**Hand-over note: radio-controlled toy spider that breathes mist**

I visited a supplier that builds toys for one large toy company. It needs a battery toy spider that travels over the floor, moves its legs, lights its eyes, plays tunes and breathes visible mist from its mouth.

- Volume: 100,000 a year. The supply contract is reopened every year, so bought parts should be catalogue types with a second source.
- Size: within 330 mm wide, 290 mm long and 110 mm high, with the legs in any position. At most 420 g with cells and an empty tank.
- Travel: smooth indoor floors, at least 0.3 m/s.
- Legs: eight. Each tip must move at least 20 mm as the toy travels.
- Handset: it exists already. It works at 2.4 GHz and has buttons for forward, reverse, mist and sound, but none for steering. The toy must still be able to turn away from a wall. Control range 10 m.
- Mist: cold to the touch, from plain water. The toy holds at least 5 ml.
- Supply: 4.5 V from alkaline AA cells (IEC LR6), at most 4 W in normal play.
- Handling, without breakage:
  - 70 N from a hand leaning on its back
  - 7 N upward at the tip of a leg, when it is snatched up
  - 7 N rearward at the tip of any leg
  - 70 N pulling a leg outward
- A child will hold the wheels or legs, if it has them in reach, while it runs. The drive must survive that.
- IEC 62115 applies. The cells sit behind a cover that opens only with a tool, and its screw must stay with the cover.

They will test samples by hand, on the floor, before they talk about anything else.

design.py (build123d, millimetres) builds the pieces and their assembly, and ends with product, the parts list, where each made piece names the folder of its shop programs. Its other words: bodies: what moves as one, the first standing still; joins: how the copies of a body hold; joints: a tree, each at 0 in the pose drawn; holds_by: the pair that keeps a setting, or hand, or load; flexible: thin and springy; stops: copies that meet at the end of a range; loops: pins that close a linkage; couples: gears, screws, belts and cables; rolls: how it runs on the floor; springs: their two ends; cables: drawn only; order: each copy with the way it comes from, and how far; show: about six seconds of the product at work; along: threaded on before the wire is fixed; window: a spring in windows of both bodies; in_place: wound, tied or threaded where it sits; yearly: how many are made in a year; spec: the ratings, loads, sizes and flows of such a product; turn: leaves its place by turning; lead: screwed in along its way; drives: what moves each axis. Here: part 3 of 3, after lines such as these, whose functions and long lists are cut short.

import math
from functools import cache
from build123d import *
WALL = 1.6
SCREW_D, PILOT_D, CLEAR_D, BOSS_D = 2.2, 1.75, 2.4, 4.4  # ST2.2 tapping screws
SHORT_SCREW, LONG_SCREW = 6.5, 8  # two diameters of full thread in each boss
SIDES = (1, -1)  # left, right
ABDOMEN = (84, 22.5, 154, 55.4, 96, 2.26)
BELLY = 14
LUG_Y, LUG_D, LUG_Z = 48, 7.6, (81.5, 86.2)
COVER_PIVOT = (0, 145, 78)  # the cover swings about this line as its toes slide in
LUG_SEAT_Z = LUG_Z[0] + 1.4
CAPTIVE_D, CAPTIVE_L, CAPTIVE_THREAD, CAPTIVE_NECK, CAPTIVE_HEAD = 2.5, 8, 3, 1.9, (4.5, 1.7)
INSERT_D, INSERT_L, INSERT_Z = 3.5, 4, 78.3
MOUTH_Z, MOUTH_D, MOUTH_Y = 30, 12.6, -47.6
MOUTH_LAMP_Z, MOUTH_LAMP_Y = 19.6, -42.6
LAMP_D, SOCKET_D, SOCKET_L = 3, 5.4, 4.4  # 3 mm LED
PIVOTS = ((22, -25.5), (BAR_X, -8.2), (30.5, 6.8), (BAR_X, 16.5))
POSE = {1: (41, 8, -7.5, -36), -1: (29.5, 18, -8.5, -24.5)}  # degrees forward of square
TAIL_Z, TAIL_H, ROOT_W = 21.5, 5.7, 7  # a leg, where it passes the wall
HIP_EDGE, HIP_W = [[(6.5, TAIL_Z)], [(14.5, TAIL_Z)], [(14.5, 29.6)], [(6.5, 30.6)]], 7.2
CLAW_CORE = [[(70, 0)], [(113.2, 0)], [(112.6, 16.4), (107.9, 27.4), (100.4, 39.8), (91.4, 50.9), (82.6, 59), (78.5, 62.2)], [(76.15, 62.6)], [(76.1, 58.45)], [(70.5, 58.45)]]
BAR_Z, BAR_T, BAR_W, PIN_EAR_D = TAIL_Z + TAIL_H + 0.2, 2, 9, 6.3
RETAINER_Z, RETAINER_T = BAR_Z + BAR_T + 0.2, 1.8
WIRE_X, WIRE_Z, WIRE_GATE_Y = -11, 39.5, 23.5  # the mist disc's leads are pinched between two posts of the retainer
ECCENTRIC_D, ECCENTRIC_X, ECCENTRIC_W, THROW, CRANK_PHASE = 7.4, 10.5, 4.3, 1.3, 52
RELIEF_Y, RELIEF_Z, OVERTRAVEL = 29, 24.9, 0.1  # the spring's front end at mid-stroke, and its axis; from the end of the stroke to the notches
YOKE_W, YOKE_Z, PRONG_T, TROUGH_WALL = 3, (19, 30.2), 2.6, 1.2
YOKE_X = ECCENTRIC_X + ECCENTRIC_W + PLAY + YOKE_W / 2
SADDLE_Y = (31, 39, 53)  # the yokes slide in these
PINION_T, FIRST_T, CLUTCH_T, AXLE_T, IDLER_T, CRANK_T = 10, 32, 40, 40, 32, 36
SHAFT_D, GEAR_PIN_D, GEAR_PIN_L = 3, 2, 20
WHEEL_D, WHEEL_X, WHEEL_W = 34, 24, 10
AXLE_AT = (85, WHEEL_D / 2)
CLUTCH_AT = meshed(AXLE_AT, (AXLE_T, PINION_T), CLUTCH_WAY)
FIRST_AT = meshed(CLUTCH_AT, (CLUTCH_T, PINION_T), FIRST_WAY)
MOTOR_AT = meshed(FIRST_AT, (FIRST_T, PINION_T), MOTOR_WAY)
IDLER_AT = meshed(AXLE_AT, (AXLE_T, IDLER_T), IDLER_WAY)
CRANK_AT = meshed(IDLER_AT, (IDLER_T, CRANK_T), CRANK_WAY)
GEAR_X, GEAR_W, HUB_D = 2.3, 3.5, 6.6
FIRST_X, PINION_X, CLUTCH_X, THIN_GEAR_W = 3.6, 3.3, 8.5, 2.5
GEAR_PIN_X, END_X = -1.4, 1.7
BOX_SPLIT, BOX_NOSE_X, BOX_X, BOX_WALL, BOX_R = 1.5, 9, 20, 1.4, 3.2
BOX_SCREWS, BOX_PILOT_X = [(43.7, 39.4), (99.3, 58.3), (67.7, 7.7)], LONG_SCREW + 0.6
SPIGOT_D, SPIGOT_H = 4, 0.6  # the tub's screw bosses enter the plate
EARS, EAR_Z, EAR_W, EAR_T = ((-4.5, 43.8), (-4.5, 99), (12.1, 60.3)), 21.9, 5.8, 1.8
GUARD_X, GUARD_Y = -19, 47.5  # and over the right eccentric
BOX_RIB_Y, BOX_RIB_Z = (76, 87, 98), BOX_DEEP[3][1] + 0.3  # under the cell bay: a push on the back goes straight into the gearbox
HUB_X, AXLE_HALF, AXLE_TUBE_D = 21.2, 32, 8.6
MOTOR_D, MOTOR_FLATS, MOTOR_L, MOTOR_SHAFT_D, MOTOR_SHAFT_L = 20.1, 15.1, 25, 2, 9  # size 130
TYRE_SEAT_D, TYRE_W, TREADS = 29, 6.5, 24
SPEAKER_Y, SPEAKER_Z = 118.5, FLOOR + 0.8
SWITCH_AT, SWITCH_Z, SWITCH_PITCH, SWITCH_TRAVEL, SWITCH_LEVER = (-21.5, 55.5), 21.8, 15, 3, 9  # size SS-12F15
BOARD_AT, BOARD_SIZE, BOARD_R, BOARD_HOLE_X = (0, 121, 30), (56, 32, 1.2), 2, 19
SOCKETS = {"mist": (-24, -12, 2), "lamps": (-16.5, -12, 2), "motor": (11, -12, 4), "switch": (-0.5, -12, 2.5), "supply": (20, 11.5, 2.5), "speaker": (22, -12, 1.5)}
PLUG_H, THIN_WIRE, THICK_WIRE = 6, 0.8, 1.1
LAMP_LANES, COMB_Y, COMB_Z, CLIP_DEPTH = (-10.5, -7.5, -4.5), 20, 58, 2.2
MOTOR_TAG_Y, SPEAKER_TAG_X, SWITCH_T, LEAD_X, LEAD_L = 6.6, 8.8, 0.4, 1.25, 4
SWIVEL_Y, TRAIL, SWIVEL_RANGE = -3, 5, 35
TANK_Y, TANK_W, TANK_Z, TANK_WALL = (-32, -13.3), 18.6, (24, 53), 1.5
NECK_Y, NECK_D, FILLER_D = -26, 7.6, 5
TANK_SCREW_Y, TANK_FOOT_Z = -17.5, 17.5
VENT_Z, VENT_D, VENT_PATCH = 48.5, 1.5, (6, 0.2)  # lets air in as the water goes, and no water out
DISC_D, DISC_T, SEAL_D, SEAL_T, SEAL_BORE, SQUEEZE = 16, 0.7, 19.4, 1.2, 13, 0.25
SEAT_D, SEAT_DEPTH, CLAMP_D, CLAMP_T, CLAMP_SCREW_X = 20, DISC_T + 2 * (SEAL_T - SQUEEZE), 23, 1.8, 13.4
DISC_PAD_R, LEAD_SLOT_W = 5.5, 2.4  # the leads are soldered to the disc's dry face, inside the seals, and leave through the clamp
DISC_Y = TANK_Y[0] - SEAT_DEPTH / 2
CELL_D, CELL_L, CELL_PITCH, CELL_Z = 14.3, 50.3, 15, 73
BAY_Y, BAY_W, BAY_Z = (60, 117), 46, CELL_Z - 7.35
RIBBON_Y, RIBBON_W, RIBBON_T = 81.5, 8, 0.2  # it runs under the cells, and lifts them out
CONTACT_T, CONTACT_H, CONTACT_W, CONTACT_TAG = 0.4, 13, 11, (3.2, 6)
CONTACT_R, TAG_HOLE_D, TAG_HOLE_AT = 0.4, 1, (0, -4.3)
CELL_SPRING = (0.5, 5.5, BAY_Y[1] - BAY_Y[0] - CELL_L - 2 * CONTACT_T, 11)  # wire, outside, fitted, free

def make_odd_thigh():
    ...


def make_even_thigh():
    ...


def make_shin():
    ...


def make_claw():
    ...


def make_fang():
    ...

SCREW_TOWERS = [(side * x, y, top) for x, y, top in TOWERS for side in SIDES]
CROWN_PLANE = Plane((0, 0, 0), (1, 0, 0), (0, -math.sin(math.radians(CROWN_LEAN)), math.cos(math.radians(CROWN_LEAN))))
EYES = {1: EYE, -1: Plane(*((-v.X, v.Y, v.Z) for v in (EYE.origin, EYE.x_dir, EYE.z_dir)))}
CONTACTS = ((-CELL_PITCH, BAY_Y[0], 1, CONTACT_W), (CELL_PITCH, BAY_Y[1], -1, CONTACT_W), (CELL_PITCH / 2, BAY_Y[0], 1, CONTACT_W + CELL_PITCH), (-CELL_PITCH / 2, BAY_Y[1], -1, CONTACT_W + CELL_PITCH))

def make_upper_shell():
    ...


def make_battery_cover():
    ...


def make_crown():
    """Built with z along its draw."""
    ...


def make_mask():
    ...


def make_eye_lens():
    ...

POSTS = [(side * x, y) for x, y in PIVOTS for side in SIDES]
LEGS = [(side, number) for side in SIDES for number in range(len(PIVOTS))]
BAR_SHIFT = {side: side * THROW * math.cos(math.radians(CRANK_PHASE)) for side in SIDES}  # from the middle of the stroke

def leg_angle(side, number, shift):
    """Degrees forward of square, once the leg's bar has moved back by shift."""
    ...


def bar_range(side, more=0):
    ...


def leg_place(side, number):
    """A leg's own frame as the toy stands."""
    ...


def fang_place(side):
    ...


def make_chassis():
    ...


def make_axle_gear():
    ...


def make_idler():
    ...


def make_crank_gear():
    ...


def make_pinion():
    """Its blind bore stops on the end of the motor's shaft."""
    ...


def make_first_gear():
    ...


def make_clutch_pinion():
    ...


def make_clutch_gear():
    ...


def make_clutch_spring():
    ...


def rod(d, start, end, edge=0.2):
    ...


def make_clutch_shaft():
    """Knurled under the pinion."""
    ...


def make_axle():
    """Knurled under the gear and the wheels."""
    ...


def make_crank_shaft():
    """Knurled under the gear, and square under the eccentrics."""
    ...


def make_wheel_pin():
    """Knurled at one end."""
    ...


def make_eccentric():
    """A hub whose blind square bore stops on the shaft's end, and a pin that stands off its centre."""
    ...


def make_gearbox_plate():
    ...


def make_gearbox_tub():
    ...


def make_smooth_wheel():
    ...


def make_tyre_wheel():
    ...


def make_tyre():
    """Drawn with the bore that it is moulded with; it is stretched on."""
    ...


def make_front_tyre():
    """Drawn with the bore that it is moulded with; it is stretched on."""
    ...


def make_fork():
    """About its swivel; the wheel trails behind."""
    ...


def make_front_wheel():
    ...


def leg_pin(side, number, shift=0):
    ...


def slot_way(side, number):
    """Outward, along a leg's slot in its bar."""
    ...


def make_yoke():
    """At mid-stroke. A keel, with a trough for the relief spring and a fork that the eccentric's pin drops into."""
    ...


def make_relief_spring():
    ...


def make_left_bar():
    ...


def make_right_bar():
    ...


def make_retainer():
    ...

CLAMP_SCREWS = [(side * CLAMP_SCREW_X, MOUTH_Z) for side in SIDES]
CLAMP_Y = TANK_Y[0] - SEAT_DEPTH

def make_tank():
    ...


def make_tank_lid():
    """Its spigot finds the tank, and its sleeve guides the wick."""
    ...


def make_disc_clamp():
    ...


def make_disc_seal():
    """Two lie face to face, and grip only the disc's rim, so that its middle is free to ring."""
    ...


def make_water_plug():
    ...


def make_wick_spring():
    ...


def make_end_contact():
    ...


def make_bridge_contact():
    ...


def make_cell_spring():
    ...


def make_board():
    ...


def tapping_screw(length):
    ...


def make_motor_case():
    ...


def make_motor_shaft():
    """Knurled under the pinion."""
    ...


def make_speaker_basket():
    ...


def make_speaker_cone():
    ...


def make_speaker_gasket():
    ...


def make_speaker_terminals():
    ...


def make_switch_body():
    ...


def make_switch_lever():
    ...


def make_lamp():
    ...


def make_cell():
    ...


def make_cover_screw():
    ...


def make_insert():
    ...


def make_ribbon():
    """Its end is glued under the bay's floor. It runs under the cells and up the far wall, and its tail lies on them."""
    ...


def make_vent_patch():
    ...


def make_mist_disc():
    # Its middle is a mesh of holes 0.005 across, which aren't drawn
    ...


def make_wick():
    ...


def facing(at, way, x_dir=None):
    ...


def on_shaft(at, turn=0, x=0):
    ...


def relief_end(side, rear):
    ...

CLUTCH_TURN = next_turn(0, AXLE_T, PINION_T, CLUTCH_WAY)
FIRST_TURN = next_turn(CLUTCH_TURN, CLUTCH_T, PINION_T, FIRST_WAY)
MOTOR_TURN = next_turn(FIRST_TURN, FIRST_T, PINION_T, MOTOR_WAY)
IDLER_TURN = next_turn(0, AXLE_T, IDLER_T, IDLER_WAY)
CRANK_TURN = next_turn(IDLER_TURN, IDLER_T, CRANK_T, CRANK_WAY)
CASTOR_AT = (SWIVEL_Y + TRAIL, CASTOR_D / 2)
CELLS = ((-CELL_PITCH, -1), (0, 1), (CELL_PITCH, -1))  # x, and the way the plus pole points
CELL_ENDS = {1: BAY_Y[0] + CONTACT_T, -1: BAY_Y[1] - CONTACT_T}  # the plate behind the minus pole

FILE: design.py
LAMPS = [*(eye.location * Pos(0, 0, -SOCKET_L - 1) for eye in EYES.values()), facing((0, MOUTH_LAMP_Y + 1, MOUTH_LAMP_Z), (0, -1, 0), (0, 0, 1)) * Rot(0, 0, 90)]
X, Y, Z = (1, 0, 0), (0, 1, 0), (0, 0, 1)
RIGHT, FRONT, DOWN = (-1, 0, 0), (0, -1, 0), (0, 0, -1)
SPEAKER_PLACE = facing((0, SPEAKER_Y, SPEAKER_Z), DOWN, FRONT)

if __name__ == "__main__":
    odd_thigh, even_thigh, shin, claw, fang, lens = make_odd_thigh(), make_even_thigh(), make_shin(), make_claw(), make_fang(), make_eye_lens()
    yoke, relief_spring = make_yoke(), make_relief_spring()
    eccentric, seal, end_contact, bridge_contact, cell_spring = make_eccentric(), make_disc_seal(), make_end_contact(), make_bridge_contact(), make_cell_spring()
    screw, short_screw, gear_pin, lamp, cell = tapping_screw(LONG_SCREW), tapping_screw(SHORT_SCREW), rod(GEAR_PIN_D, 0, GEAR_PIN_L), make_lamp(), make_cell()
    assembly = Compound(children=[
        Location() * make_chassis(),  # Chassis-1
        Location() * make_upper_shell(),  # Upper shell-1
        Location() * make_battery_cover(),  # Battery cover-1
        Location() * make_mask(),  # Mask-1
        CROWN_PLANE.location * make_crown(),  # Crown-1
        *[eye.location * lens for eye in EYES.values()],  # Eye lens
        *[fang_place(side) * fang for side in SIDES],  # Fang
        *[leg_place(side, number) * odd_thigh for side, number in LEGS[::2]],  # Odd thigh
        *[leg_place(side, number) * even_thigh for side, number in LEGS[1::2]],  # Even thigh
        *[leg_place(side, number) * shin for side, number in LEGS],  # Shin
        *[leg_place(side, number) * claw for side, number in LEGS],  # Claw
        Location() * make_left_bar(),  # Left bar-1
        Location() * make_right_bar(),  # Right bar-1
        *[Pos(side * YOKE_X, BAR_SHIFT[side]) * yoke for side in SIDES],  # Yoke
        *[facing(relief_end(side, 0), Y) * relief_spring for side in SIDES],  # Relief spring
        Location() * make_retainer(),  # Retainer-1
        Location() * make_gearbox_plate(),  # Gearbox plate-1
        Location() * make_gearbox_tub(),  # Gearbox tub-1
        on_shaft(MOTOR_AT, 0, BOX_SPLIT) * make_motor_case(),  # Motor-1
        on_shaft(MOTOR_AT, 0, BOX_SPLIT) * make_motor_shaft(),  # Motor shaft-1
        on_shaft(MOTOR_AT, MOTOR_TURN) * make_pinion(),  # Pinion-1
        *[on_shaft(at, 0, GEAR_PIN_X) * gear_pin for at in (FIRST_AT, IDLER_AT)],  # Gear pin
        on_shaft(FIRST_AT, FIRST_TURN) * make_first_gear(),  # First gear-1
        on_shaft(CLUTCH_AT, CLUTCH_TURN) * make_clutch_gear(),  # Clutch gear-1
        on_shaft(CLUTCH_AT, CLUTCH_TURN) * make_clutch_pinion(),  # Clutch pinion-1
        on_shaft(CLUTCH_AT, 0, CLUTCH_X + THIN_GEAR_W) * make_clutch_spring(),  # Clutch spring-1
        on_shaft(CLUTCH_AT) * make_clutch_shaft(),  # Clutch shaft-1
        on_shaft(AXLE_AT) * make_axle(),  # Axle-1
        on_shaft(AXLE_AT) * make_axle_gear(),  # Axle gear-1
        on_shaft(IDLER_AT, IDLER_TURN) * make_idler(),  # Idler-1
        on_shaft(CRANK_AT, CRANK_PHASE) * make_crank_shaft(),  # Crank shaft-1
        on_shaft(CRANK_AT, CRANK_TURN) * make_crank_gear(),  # Crank gear-1
        on_shaft(CRANK_AT, CRANK_PHASE, ECCENTRIC_X) * eccentric,  # Eccentric-1
        on_shaft(CRANK_AT, CRANK_PHASE, -ECCENTRIC_X) * Rot(0, 180, 0) * eccentric,  # Eccentric-2
        facing((HUB_X, *AXLE_AT), X) * make_tyre_wheel(),  # Tyre wheel-1
        on_shaft(AXLE_AT, 0, WHEEL_X + (WHEEL_W - TYRE_W) / 2) * make_tyre(),  # Tyre-1
        facing((-HUB_X, *AXLE_AT), RIGHT) * make_smooth_wheel(),  # Smooth wheel-1
        Pos(0, SWIVEL_Y) * make_fork(),  # Fork-1
        on_shaft(CASTOR_AT) * make_front_wheel(),  # Front wheel-1
        on_shaft(CASTOR_AT) * make_front_tyre(),  # Front tyre-1
        on_shaft(CASTOR_AT) * make_wheel_pin(),  # Wheel pin-1
        Location() * make_tank(),  # Tank-1
        Location() * make_tank_lid(),  # Tank lid-1
        facing((0, TANK_Y[1] + TANK_WALL, VENT_Z), Y) * make_vent_patch(),  # Vent patch-1
        Location() * make_disc_clamp(),  # Disc clamp-1
        *[facing((0, DISC_Y, MOUTH_Z), way) * seal for way in (Y, FRONT)],  # Disc seal
        facing((0, DISC_Y, MOUTH_Z), FRONT) * make_mist_disc(),  # Mist disc-1
        facing((0, DISC_Y + DISC_T / 2, MOUTH_Z), Y) * make_wick(),  # Wick-1
        facing((0, TANK_Y[1], MOUTH_Z), FRONT) * make_wick_spring(),  # Wick spring-1
        Pos(0, NECK_Y, BELLY) * make_water_plug(),  # Water plug-1
        *[facing((x, y, BAY_Z), (0, way, 0), (-way, 0, 0)) * end_contact for x, y, way, _ in CONTACTS[:2]],  # End contact
        *[facing((x, y, BAY_Z), (0, way, 0), (-way, 0, 0)) * bridge_contact for x, y, way, _ in CONTACTS[2:]],  # Bridge contact
        *[facing((x, CELL_ENDS[way], CELL_Z), (0, way, 0)) * cell_spring for x, way in CELLS],  # Cell spring
        *[facing((x, CELL_ENDS[way] + way * CELL_SPRING[2], CELL_Z), (0, way, 0)) * cell for x, way in CELLS],  # Cell
        Location() * make_ribbon(),  # Cell ribbon-1
        Pos(*BOARD_AT) * make_board(),  # Board-1
        SPEAKER_PLACE * make_speaker_basket(),  # Speaker-1
        SPEAKER_PLACE * make_speaker_cone(),  # Speaker cone-1
        SPEAKER_PLACE * make_speaker_gasket(),  # Speaker gasket-1
        SPEAKER_PLACE * make_speaker_terminals(),  # Speaker terminals-1
        Pos(*SWITCH_AT, SWITCH_Z) * make_switch_body(),  # Switch-1
        Pos(SWITCH_AT[0], SWITCH_AT[1] - SWITCH_TRAVEL / 2, SWITCH_Z) * make_switch_lever(),  # Switch lever-1
        *[place * lamp for place in LAMPS],  # Lamp
        *[facing((x, y, top - WALL), DOWN) * screw for x, y, top in SCREW_TOWERS],  # Shell screw
        Pos(0, LUG_Y, LUG_SEAT_Z) * make_cover_screw(),  # Cover screw-1
        Pos(0, LUG_Y, INSERT_Z) * make_insert(),  # Cover insert-1
        *[facing((-SPIGOT_H, *at), RIGHT) * screw for at in BOX_SCREWS],  # Gearbox screw
        *[Pos(*at, EAR_Z + EAR_T) * screw for at in EARS],  # Foot screw
        *[Pos(*at, RETAINER_Z + RETAINER_T) * screw for at in POSTS],  # Retainer screw
        *[facing((x, CLAMP_Y - CLAMP_T, z), FRONT) * screw for x, z in CLAMP_SCREWS],  # Clamp screw
        facing((0, TANK_SCREW_Y, TANK_FOOT_Z - WALL), DOWN) * screw,  # Tank screw-1
        *[Pos(side * BOARD_HOLE_X, BOARD_AT[1], BOARD_AT[2] + BOARD_SIZE[2]) * screw for side in SIDES],  # Board screw

        *[Pos(SWITCH_AT[0], SWITCH_AT[1] + side * SWITCH_PITCH / 2, SWITCH_Z + SWITCH_T) * short_screw for side in SIDES],  # Switch screw
    ])


def made(material, finish, *names):
    return {name: {"folder": name.lower().replace(" ", "_"), "material": material, "finish": finish} for name in names}


def copies(name, count):
    return [f"{name}-{k + 1}" for k in range(count)]


def put(what, way=None, travel=30):
    return {"put": [what] if isinstance(what, str) else what, **({"from": way, "travel": travel} if way else {})}


def group(name, *steps):
    return {"group": name, "steps": list(steps)}


def hinge(name, at, axis=X, on="frame", **more):
    return {"name": name, "type": "hinge", "on": on, "moves": name, "at": at, "axis": axis, **more}


def geared(follows, drive, ratio, *between):
    return {"follows": follows, "drive": drive, "ratio": -ratio, "between": between}


def rolled(axle, swivel, **how):
    return {"move": {"rear axle": axle, "swivel": swivel, "left bar": 0, "right bar": 0}, **how}


def lead(d, colour, *points):
    """A wire through these points; its ends, and some points between, bring their own direction."""
    places = [Vector(p[0] if len(p) == 2 else p) for p in points]
    runs = [(b - a).normalized() for a, b in zip(places, places[1:])]
    ways = [Vector(p[1]) if len(p) == 2 else runs[k - 1] + runs[k] for k, p in enumerate(points)]
    return {"d": d, "finish": f"{colour} plastic", "through": [["frame", tuple(p), tuple(way.normalized())] for p, way in zip(places, ways)]}


def plug(socket, pin, way=Z):
    """Where a wire leaves its plug on the board."""
    # The plugs' housings aren't drawn
    x, y, step = SOCKETS[socket]
    return (x + pin * step, BOARD_AT[1] + y, BOARD_AT[2] + BOARD_SIZE[2] + PLUG_H), way


def to_head(number, pin):
    """A lamp's lead: up from its plug, round a loop that lets the upper shell lift off, and forward through the shell's clips."""
    k, x = 2 * number + pin, LAMP_LANES[number] + (pin - 0.5) * THIN_WIRE
    (start, y, z), _ = plug("lamps", k)
    loop = [((start, y + 8, z + 7), Y), ((start, 134, z + 7), Y), ((start, 140, z + 13), Z), (((start + x) / 2, 133, z + 20), FRONT)]
    clips = [((x, rib, BOX_RIB_Z + CLIP_DEPTH / 2), FRONT) for rib in (BOX_RIB_Y[-1] + 1, BOX_RIB_Y[0] - 1)]
    return plug("lamps", k), *loop, *clips, ((x, 34, COMB_Z - 0.5), FRONT), ((x, COMB_Y, COMB_Z + CLIP_DEPTH / 2), FRONT)


def leg_tip(side, number):
    x, z = CLAW_CORE[2][0]
    return tuple((leg_place(side, number) * Pos(x, 0, z)).position)


def lamp_lead(number, side):
    place = Plane(LAMPS[number])
    return tuple(place.from_local_coords((side * LEAD_X, 0, -LEAD_L))), tuple(place.z_dir)


RED, DARK_RED, BLACK, NATURAL = "#e8201c plastic", "#b01c20 plastic", "#151515 plastic", "white plastic"
SIDE_NAMES = {1: "left", -1: "right"}
LEG_NAMES = [f"{SIDE_NAMES[side]} leg {number + 1}" for side, number in LEGS]
LEG_PIECES = [(f"{('Odd', 'Even')[k % 2]} thigh-{k // 2 + 1}", f"Shin-{k + 1}", f"Claw-{k + 1}") for k in range(len(LEGS))]
MOTOR = "small brushed DC motor 130, 3.7 V, 13000 rpm, knurled shaft"
SPEAKER = "small loudspeaker 28 x 5, 8 ohm, 0.5 W"
SWITCH = "slide switch, SPDT, ears 15 apart, 3 mm travel, 9 mm lever, 3 A"
RATIO = FIRST_T * CLUTCH_T * AXLE_T / PINION_T ** 3
PAIR = ((0, "red"), (1, "black"))  # a plug's pins and their wires
TAG_Z = BAY_Z + TAG_HOLE_AT[1]
MOTOR_TAG_X = BOX_SPLIT - MOTOR_L - 3

product = {
    "name": "RC steam-breathing spider",
    "yearly": 100000,
    "pieces": {
        **made("ABS", RED, "Chassis", "Upper shell", "Crown", "Fang", "Smooth wheel", "Tyre wheel"),
        **made("ABS", BLACK, "Battery cover", "Mask", "Odd thigh", "Even thigh", "Claw", "Retainer", "Gearbox plate", "Gearbox tub", "Disc clamp"),
        **made("ABS", DARK_RED, "Shin"),
        **made("PP", NATURAL, "Tank", "Tank lid"),
        **made("acetal (POM)", NATURAL, "Pinion", "First gear", "Clutch gear", "Clutch pinion", "Axle gear", "Idler", "Crank gear", "Eccentric", "Yoke", "Left bar", "Right bar"),
        **made("acetal (POM)", BLACK, "Fork", "Front wheel"),
        **made("PC", "#7a1414 clear", "Eye lens"),
        **made("TPE", "black rubber", "Tyre", "Front tyre"),
        **made("silicone", "white rubber", "Disc seal"),
        **made("silicone", "black rubber", "Water plug"),
        **made("cold-heading steel C10C", "nickel", "Axle", "Crank shaft", "Clutch shaft", "Wheel pin"),
        **made("spring steel", "nickel", "End contact", "Bridge contact", "Cell spring"),
        **made("spring steel", "steel", "Clutch spring", "Relief spring"),
        **made("stainless steel 304", "stainless steel", "Wick spring"),
        **made("FR4", "green", "Board"),
        "Motor": {"bought": MOTOR, "material": "steel", "finish": "zinc steel", "grams": 16.6},
        "Motor shaft": {"bought": MOTOR, "material": "steel", "finish": "steel", "grams": 0.27},
        "Switch": {"bought": SWITCH, "material": "steel", "finish": "zinc steel", "grams": 1},
        "Switch lever": {"bought": SWITCH, "material": "acetal (POM)", "finish": BLACK, "grams": 0.2},
        "Speaker": {"bought": SPEAKER, "material": "zinc steel", "finish": "zinc steel", "grams": 5.2},
        "Speaker cone": {"bought": SPEAKER, "material": "paper or polyester film", "finish": "black", "grams": 0.16, "flexible": True},
        "Speaker gasket": {"bought": SPEAKER, "material": "grey board", "finish": "grey", "grams": 0.08},
        "Speaker terminals": {"bought": SPEAKER, "material": "epoxy board with solder pads", "finish": "green", "grams": 0.03},
        "Mist disc": {"bought": "piezo mesh atomiser disc 16 mm, 110 kHz, 1.5 W", "material": "stainless steel", "finish": "stainless steel", "grams": 0.7},
        "Vent patch": {"bought": "water-repellent vent membrane 6 mm, to heat-seal", "material": "PP", "finish": NATURAL, "grams": 0.01},
        "Wick": {"bought": "fibre wick 5 x 13", "material": "felt", "finish": "white felt", "grams": 0.1},
        "Lamp": {"bought": "LED 3", "finish": "#ff5a4a plastic"},
        "Cell": {"bought": "CELL AA"},
        "Gear pin": {"bought": f"ISO2338 {GEAR_PIN_D}x{GEAR_PIN_L}"},
        "Cell ribbon": {"bought": f"woven polyester ribbon {RIBBON_W} wide", "material": "fabric", "finish": "black fabric", "grams": 0.1, "flexible": True},
        "Cover insert": {"bought": f"INSERT M{CAPTIVE_D}x{INSERT_L}"},
        "Cover screw": {
            "bought": f"captive pan head screw M{CAPTIVE_D} x {CAPTIVE_L}, cross recess, necked shank", "material": "steel", "finish": "zinc steel", "grams": 0.4,
            "threads": [{"male": True, "d": CAPTIVE_D, "pitch": 0.45, "from": (0, 0, CAPTIVE_THREAD - CAPTIVE_L), "to": (0, 0, -CAPTIVE_L)}],
        },
        "Switch screw": {"bought": f"TAPPING {SCREW_D}x{SHORT_SCREW}"},
        **{f"{use} screw": {"bought": f"TAPPING {SCREW_D}x{LONG_SCREW}"} for use in ("Shell", "Gearbox", "Foot", "Retainer", "Clamp", "Tank", "Board")},
    },
    "bodies": {
        "frame": ["Chassis-1"],
        "rear axle": ["Axle-1", "Axle gear-1", "Tyre wheel-1", "Tyre-1", "Smooth wheel-1"],
        "clutch": ["Clutch shaft-1", "Clutch pinion-1", "Clutch gear-1", "Clutch spring-1"],  # one body up to 0.02 N m; beyond that the gear lifts and its dogs ride over
        "first gear": ["First gear-1"],
        "rotor": ["Motor shaft-1", "Pinion-1"],
        "idler": ["Idler-1"],
        "crank": ["Crank shaft-1", "Crank gear-1", "Eccentric-1", "Eccentric-2"],
        "left yoke": ["Yoke-1", "Relief spring-1"],
        "right yoke": ["Yoke-2", "Relief spring-2"],
        "left bar": ["Left bar-1"],
        "right bar": ["Right bar-1"],
        **dict(zip(LEG_NAMES, LEG_PIECES)),
        "swivel": ["Fork-1", "Wheel pin-1"],
        "front wheel": ["Front wheel-1", "Front tyre-1"],
        "power switch": ["Switch lever-1"],
    },
    "joins": [
        *[[pieces[1], other, "glue"] for pieces in LEG_PIECES for other in pieces[::2]],
        ["Mask-1", "Upper shell-1", "glue"], ["Crown-1", "Upper shell-1", "glue"], ["Crown-1", "Mask-1", "glue"],
        ["Eye lens-1", "Mask-1", "glue"], ["Eye lens-2", "Mask-1", "glue"], ["Speaker gasket-1", "Chassis-1", "glue"],
        ["Lamp-1", "Eye lens-1", "glue"], ["Lamp-2", "Eye lens-2", "glue"], ["Lamp-3", "Mask-1", "glue"],
        ["Fang-1", "Chassis-1", "glue"], ["Fang-2", "Chassis-1", "glue"], ["Cell ribbon-1", "Upper shell-1", "glue"],
        ["Cover insert-1", "Upper shell-1", "press"], ["Motor-1", "Gearbox plate-1", "press"], ["Clutch pinion-1", "Clutch shaft-1", "press"], ["Front tyre-1", "Front wheel-1", "press"],
        ["Pinion-1", "Motor shaft-1", "press"], ["Wheel pin-1", "Fork-1", "press"], ["Tyre-1", "Tyre wheel-1", "press"],
        *[[piece, "Axle-1", "press"] for piece in ("Axle gear-1", "Tyre wheel-1", "Smooth wheel-1")],
        *[[piece, "Crank shaft-1", "press"] for piece in ("Crank gear-1", "Eccentric-1", "Eccentric-2")],
        ["Tank lid-1", "Tank-1", "weld"], ["Vent patch-1", "Tank lid-1", "weld"],
        ["Water plug-1", "Tank-1", "press"],  # pushed in by hand, and pulled out for each filling
        *[[plate, "Upper shell-1", "press"] for plate in copies("End contact", 2) + copies("Bridge contact", 2)],  # their barbs bite into the rails
        ["Cell spring-1", "Bridge contact-2", "solder"], ["Cell spring-2", "Bridge contact-1", "solder"], ["Cell spring-3", "End contact-2", "solder"],
    ],
    "joints": [
        hinge("rear axle", (0, *AXLE_AT)),
        hinge("clutch", (CLUTCH_X, *CLUTCH_AT)),
        hinge("first gear", (FIRST_X, *FIRST_AT)),
        hinge("rotor", (BOX_SPLIT, *MOTOR_AT)),
        hinge("idler", (GEAR_X, *IDLER_AT)),
        hinge("crank", (0, *CRANK_AT)),
        *[
            {"name": f"{name} yoke", "type": "slide", "on": "frame", "moves": f"{name} yoke", "at": (side * YOKE_X, SADDLE_Y[1], YOKE_Z[0] + 1), "axis": Y, "range": bar_range(side)}
            for side, name in SIDE_NAMES.items()
        ],
        *[  # a bar rides with its yoke, and slides on it only when a leg is pushed or held
            {"name": f"{name} bar", "type": "slide", "on": f"{name} yoke", "moves": f"{name} bar", "at": relief_end(side, 0.5), "axis": Y, "range": bar_range(side, OVERTRAVEL)}
            for side, name in SIDE_NAMES.items()
        ],
        *[
            hinge(name, (side * PIVOTS[number][0], PIVOTS[number][1], TAIL_Z + TAIL_H / 2), (0, 0, -side), range=sorted(leg_angle(side, number, shift) - POSE[side][number] for shift in bar_range(side, OVERTRAVEL)))
            for name, (side, number) in zip(LEG_NAMES, LEGS)
        ],
        hinge("swivel", (0, SWIVEL_Y, RETAINER_Z + 3), Z, range=[0, SWIVEL_RANGE], holds_by="load"),  # the floor's drag holds it on either stop
        hinge("front wheel", (0, *CASTOR_AT), on="swivel"),
        {"name": "power switch", "type": "slide", "on": "frame", "moves": "power switch", "at": (*SWITCH_AT, SWITCH_Z + 1.8), "axis": Y, "range": [0, SWITCH_TRAVEL], "holds_by": ["Switch lever-1", "Switch-1"]},
    ],
    "stops": [
        *[{"joint": "swivel", "at": at, "between": ["Fork-1", "Chassis-1"]} for at in (0, SWIVEL_RANGE)],
        *[{"joint": f"{name} bar", "at": at, "between": [f"Even thigh-{2 * k + 1}", "Chassis-1"]} for k, (side, name) in enumerate(SIDE_NAMES.items()) for at in bar_range(side, OVERTRAVEL)],
        *[{"joint": "power switch", "at": at, "between": ["Switch lever-1", "Switch-1"]} for at in (0, SWITCH_TRAVEL)],
    ],
    "springs": [
        {"copy": f"Relief spring-{k + 1}", "from": [f"{name} yoke", relief_end(side, 0)], "to": [f"{name} bar", relief_end(side, 1)], "window": True}
        for k, (side, name) in enumerate(SIDE_NAMES.items())
    ],
    "loops": [
        *[
            {"type": "slot", "between": [f"{name} yoke", "crank"], "at": (side * YOKE_X, CRANK_AT[0] + BAR_SHIFT[side], CRANK_AT[1] + side * THROW * math.sin(math.radians(CRANK_PHASE))), "axis": X, "along": Z}
            for side, name in SIDE_NAMES.items()
        ],
        *[
            {"type": "slot", "between": [f"{SIDE_NAMES[side]} bar", name], "at": tuple(leg_pin(side, number) + (0, 0, BAR_Z + BAR_T / 2)), "axis": Z, "along": tuple(slot_way(side, number))}
            for name, (side, number) in zip(LEG_NAMES, LEGS)
        ],
    ],
    "couples": [
        geared("clutch", "rear axle", AXLE_T / PINION_T, "Clutch pinion-1", "Axle gear-1"),
        geared("first gear", "clutch", CLUTCH_T / PINION_T, "First gear-1", "Clutch gear-1"),
        geared("rotor", "first gear", FIRST_T / PINION_T, "Pinion-1", "First gear-1"),
        geared("idler", "rear axle", AXLE_T / IDLER_T, "Idler-1", "Axle gear-1"),
        geared("crank", "idler", IDLER_T / CRANK_T, "Crank gear-1", "Idler-1"),
    ],
    # The motor gives 0.7 mN m at 10,500 rpm, and the gears pass four fifths of it; the peak is where the clutch slips.
    "drives": [{"joint": "rear axle", "by": ["Motor-1", "Motor shaft-1"], "rated": 0.0007 * RATIO * 0.8, "peak": 0.08, "speed": 10500 * 6 / RATIO}],
    "rolls": {"along": FRONT, "wheels": [["rear axle", "Tyre-1"], ["rear axle", "Smooth wheel-1"], ["front wheel", "Front tyre-1"]], "driven_by": "rear axle"},
    # 4.5 V from three AA cells, 0.9 A in use and 2.3 A with the motor stalled; 3.3 V, 25 mA from a regulator for receiver and controller.
    # Both cell contacts -> J1 -> resettable fuse -> J6 -> slide switch -> J6 -> polarity guard. 26 AWG. The upper shell comes away with J1 and J5 unplugged.
    # Motor: H-bridge -> J2, 0.4 A running, 1.8 A at most. 26 AWG.
    # Speaker: transistor and resistor -> J3, 0.12 A on average. Mist disc: transistor and tapped step-up coil, which take 0.3 A -> J4. 28 AWG.
    # Right eye, mouth and left eye: transistors and resistors -> J5, 13 mA each. 28 AWG.
    "cables": [
        lead(  # both cell leads have a loop, so that they are plugged in with the upper shell 45 above its place
            THICK_WIRE, "red", ((-CELL_PITCH, BAY_Y[0] + CONTACT_T / 2, TAG_Z), (0, 1, -0.3)),
            *[((-CELL_PITCH, rib, BOX_RIB_Z + CLIP_DEPTH / 2), Y) for rib in (BOX_RIB_Y[0] - 1, BOX_RIB_Y[-1] + 1)],
            ((-8, 108, 58), (1, 0, -0.3)), ((22, 107, 54), X), ((31, 114, 52), Y), ((24, 122, 50), RIGHT), ((SOCKETS["supply"][0] - 2, 128, 46), (0.2, 1, -0.6)), plug("supply", 0, DOWN),
        ),
        lead(
            THICK_WIRE, "black", ((CELL_PITCH, BAY_Y[1] - CONTACT_T / 2, TAG_Z), (0, -1, -0.4)), ((9, 111, 57), RIGHT), ((1, 119, 55), Y), ((2, 136, 52), (0.3, 1, 0)),
            ((12, 142, 49), X), ((SOCKETS["supply"][0] + 2.5, 137, 46), (0, -1, -0.4)), plug("supply", 1, DOWN),
        ),
        *[
            lead(
                THICK_WIRE, "red", ((SWITCH_AT[0], SWITCH_AT[1] - pin * SWITCH_TRAVEL, SWITCH_Z + 8), Z), ((-21.5 + 1.6 * pin, 62, WIRE_Z), Y),
                ((-18 + 1.6 * pin, 72, WIRE_Z), Y), ((-18 + 1.6 * pin, 94 - 2 * pin, WIRE_Z), Y), ((-10, 104.6 - 1.6 * pin, 46), X), plug("switch", pin, DOWN),
            )
            for pin in (0, 1)
        ],
        *[
            lead(
                THICK_WIRE, colour, plug("motor", pin), ((4, 111 + 2 * pin, 50 + 2 * pin), RIGHT), ((-22, 107 + 2 * pin, 52 + 2 * pin), RIGHT),
                ((-32 - 2 * pin, tag + 5, MOTOR_AT[1]), FRONT), ((MOTOR_TAG_X, tag, MOTOR_AT[1]), X),
            )
            for pin, colour, tag in ((0, "blue", MOTOR_AT[0] + MOTOR_TAG_Y), (1, "white", MOTOR_AT[0] - MOTOR_TAG_Y))
        ],
        *[
            lead(
                THIN_WIRE, colour, plug("speaker", pin), ((28, 110 + 2 * pin, 43 - pin), X), ((33, 112 + 2 * pin, 34), DOWN), ((24, 112 + 2 * pin, 25), RIGHT),
                ((SPEAKER_TAG_X + 0.5, SPEAKER_Y - 1.3 + 2.6 * pin, SPEAKER_Z + 3.9), (-1, 0.2, -0.6)),
            )
            for pin, colour in PAIR
        ],
        *[  # with the switch's leads, they are slid in sideways on to the shelf under the motor
            lead(
                THIN_WIRE, colour, plug("mist", pin), ((-24 + 2 * pin, 104, 41), FRONT), ((-24 + 2 * pin, 80, WIRE_Z + 1.6), FRONT), ((lane - 1, 62, WIRE_Z + 1.6), (0.3, -1, 0)),
                *[((lane, y, WIRE_Z), FRONT) for y in (GUARD_Y, WIRE_GATE_Y)], ((lane - 1.5, -12, 43), FRONT), ((lane - 1.5, -28, 44), FRONT),
                ((-5, CLAMP_Y - 3, 44 + pin), X), ((pin - 0.5, CLAMP_Y - 5, 39), DOWN), ((pin - 0.5, CLAMP_Y - 1.5, MOUTH_Z + DISC_PAD_R), Y), ((pin - 0.5, DISC_Y - DISC_T / 2, MOUTH_Z + DISC_PAD_R), Y),
            )
            for pin, colour, lane in ((0, "red", WIRE_X - THIN_WIRE / 2), (1, "black", WIRE_X + THIN_WIRE / 2))
        ],
        *[lead(THIN_WIRE, colour, *to_head(0, pin), (-13 + pin, 0, 55), (-13.5 + pin, -14, 48 - pin), lamp_lead(1, 1 - 2 * pin)) for pin, colour in PAIR],
        *[
            lead(
                THIN_WIRE, colour, *to_head(1, pin), ((-8 + pin, -22, 58), FRONT), (-8 + pin, -35, 53),
                ((-8.2 + pin, -39.2, 36), DOWN), ((-7.6 + pin, -38.8, 27), DOWN), (lamp_lead(2, 1 - 2 * pin)[0], (1, 0.2, -0.3 - pin)),
            )
            for pin, colour in PAIR
        ],
        *[lead(THIN_WIRE, colour, *to_head(2, pin), (6 + pin, 2, 57), (12.5 + pin, -14, 48 - pin), lamp_lead(0, 2 * pin - 1)) for pin, colour in PAIR],
    ],
    "order": [
        group("motor", put(["Motor-1", "Motor shaft-1"]), put("Pinion-1", X, 10)),
        group("axle", put("Axle-1"), put("Axle gear-1", X, 35)),
        group("crank", put("Crank shaft-1"), put("Crank gear-1", X, 18)),
        group("clutch", put("Clutch shaft-1"), *[put(piece, RIGHT, 22) for piece in ("Clutch spring-1", "Clutch gear-1", "Clutch pinion-1")]),
        group("left wheel", put("Tyre wheel-1"), put("Tyre-1", X, 12)),
        group(
            "gearbox", put("Gearbox plate-1"), put(copies("Gear pin", 2), X, 10), put("@motor", X, 52), put("@axle", X, 58), put("@crank", X, 38),
            *[put(piece, X, 22) for piece in ("Idler-1", "First gear-1", "@clutch")],
            put("Gearbox tub-1", X, 35), put(copies("Gearbox screw", 3), RIGHT, 36),
            put("Eccentric-1", X, 25), put("Eccentric-2", RIGHT, 25), put("@left wheel", X, 15), put("Smooth wheel-1", RIGHT, 15),
        ),
        group("front wheel", put("Front wheel-1"), put("Front tyre-1", X, 10)),
        group("castor", put("Fork-1"), put("@front wheel", DOWN, 16), put("Wheel pin-1", X, 12)),
        *[group(f"{name} yoke", put(f"Yoke-{k + 1}"), put(f"Relief spring-{k + 1}", Z, 10)) for k, name in enumerate(SIDE_NAMES.values())],
        group("cover", put("Battery cover-1"), {**put("Cover screw-1", Z, 25), "lead": 0.45, "at": (0, LUG_Y, LUG_SEAT_Z)}),
        group("tank lid", put("Tank lid-1"), put("Vent patch-1", Y, 5), put("Wick spring-1", FRONT, 12)),
        group(
            "mist unit", put("Tank-1"), put("@tank lid", Y, 14), put("Wick-1", FRONT, 18),
            *[put(piece, FRONT, 10) for piece in ("Disc seal-1", "Mist disc-1", "Disc seal-2", "Disc clamp-1")], put(copies("Clamp screw", 2), FRONT, 10),
        ),
        *[group(name, put(shin_copy), put(thigh_copy, Z, 55), put(claw_copy, Z, 55)) for name, (thigh_copy, shin_copy, claw_copy) in zip(LEG_NAMES, LEG_PIECES)],
        *[
            group(name, put(plate), put(spring, way, 8))
            for name, plate, spring, way in (("rear bridge", "Bridge contact-2", "Cell spring-1", FRONT), ("front bridge", "Bridge contact-1", "Cell spring-2", Y), ("minus contact", "End contact-2", "Cell spring-3", FRONT))
        ],
        group(
            "face", put("Mask-1"), *[put(f"Eye lens-{k + 1}", tuple(eye.z_dir), 10) for k, eye in enumerate(EYES.values())],
            *[put(f"Lamp-{k + 1}", tuple(-eye.z_dir), 8) for k, eye in enumerate(EYES.values())], put("Lamp-3", Y, 40),
        ),
        group(
            "top", put("Upper shell-1"), put("Cover insert-1", DOWN, 55), {"put": ["Cell ribbon-1"], "in_place": "threaded"},
            *[put(piece, Z, 40) for piece in ("End contact-1", "@rear bridge", "@front bridge", "@minus contact")], put("@face", FRONT, 10), put("Crown-1", tuple(CROWN_PLANE.z_dir), 15),
        ),
        put("Chassis-1"), put(["Switch-1", "Switch lever-1"], Z, 40), put(copies("Switch screw", 2), Z, 35), put(["Speaker-1", "Speaker cone-1", "Speaker gasket-1", "Speaker terminals-1"], Z, 35), put("@castor", Z, 50),
        put("@left yoke", Z, 35), put("@right yoke", Z, 35), put("@gearbox", Z, 50), put(copies("Foot screw", 3), Z, 50),
        *[put(f"@{name}", Z, 60) for name in LEG_NAMES],
        put(["Left bar-1", "Right bar-1"], Z, 50), put("Retainer-1", Z, 50), put(copies("Retainer screw", len(POSTS)), Z, 50),
        put(copies("Fang", 2), Z, 60), put("@mist unit", Z, 60), put("Tank screw-1", DOWN, 25),
        put("Board-1", Z, 45), put(copies("Board screw", 2), Z, 50),
        put("@top", Z, 70), put(copies("Shell screw", 6), DOWN, 55),
        put(copies("Cell", 3), Z, 35),
        {**put("@cover", Z, 30), "turn": {"at": COVER_PIVOT, "axis": X, "angle": -25}},
        put("Water plug-1", DOWN, 22),
    ],
    "show": [
        {"light": True, "seconds": 0.5},
        rolled(1080, 0, seconds=3, steady=True),
        rolled(900, SWIVEL_RANGE, seconds=0.6),
        rolled(1080, 0, seconds=0.6),
        rolled(1620, 0, seconds=1.5, steady=True),
    ],
    "spec": {
        "grams": 370, "size": [290, 240, 110], "volts": 4.5, "watts": 4,
        "loads": [  # a hand leans on its back; it is picked up with a jerk by the tip of a leg; a leg is pushed back; a leg is pulled
            {"on": "Battery cover-1", "newtons": 70, "way": DOWN, "at": (0, ABDOMEN[0], ABDOMEN[4])},
            {"on": "Claw-3", "newtons": 7, "way": Z, "at": leg_tip(1, 2)},
            {"on": "Claw-2", "newtons": 7, "way": Y, "at": leg_tip(1, 1)},
            {"on": "Odd thigh-1", "newtons": 70, "way": tuple(Plane(leg_place(1, 0)).x_dir), "at": tuple((leg_place(1, 0) * Pos(HIP_EDGE[0][0][0], 0, TAIL_Z + TAIL_H / 2)).position)},
        ],
        "flows": [  # from the filler to the back of the disc, and from its face to the lips
            {"of": "cold water", "bar": 0, "in": (0, NECK_Y, TANK_Z[0] - 2), "out": (0, TANK_Y[0] - 0.4, MOUTH_Z - SEAL_BORE / 2 + 0.8)},
            {"of": "cold mist", "bar": 0, "in": (0, DISC_Y - 1, MOUTH_Z), "out": (0, MOUTH_Y + 2, MOUTH_Z), "bore": 6},
        ],
    },
}
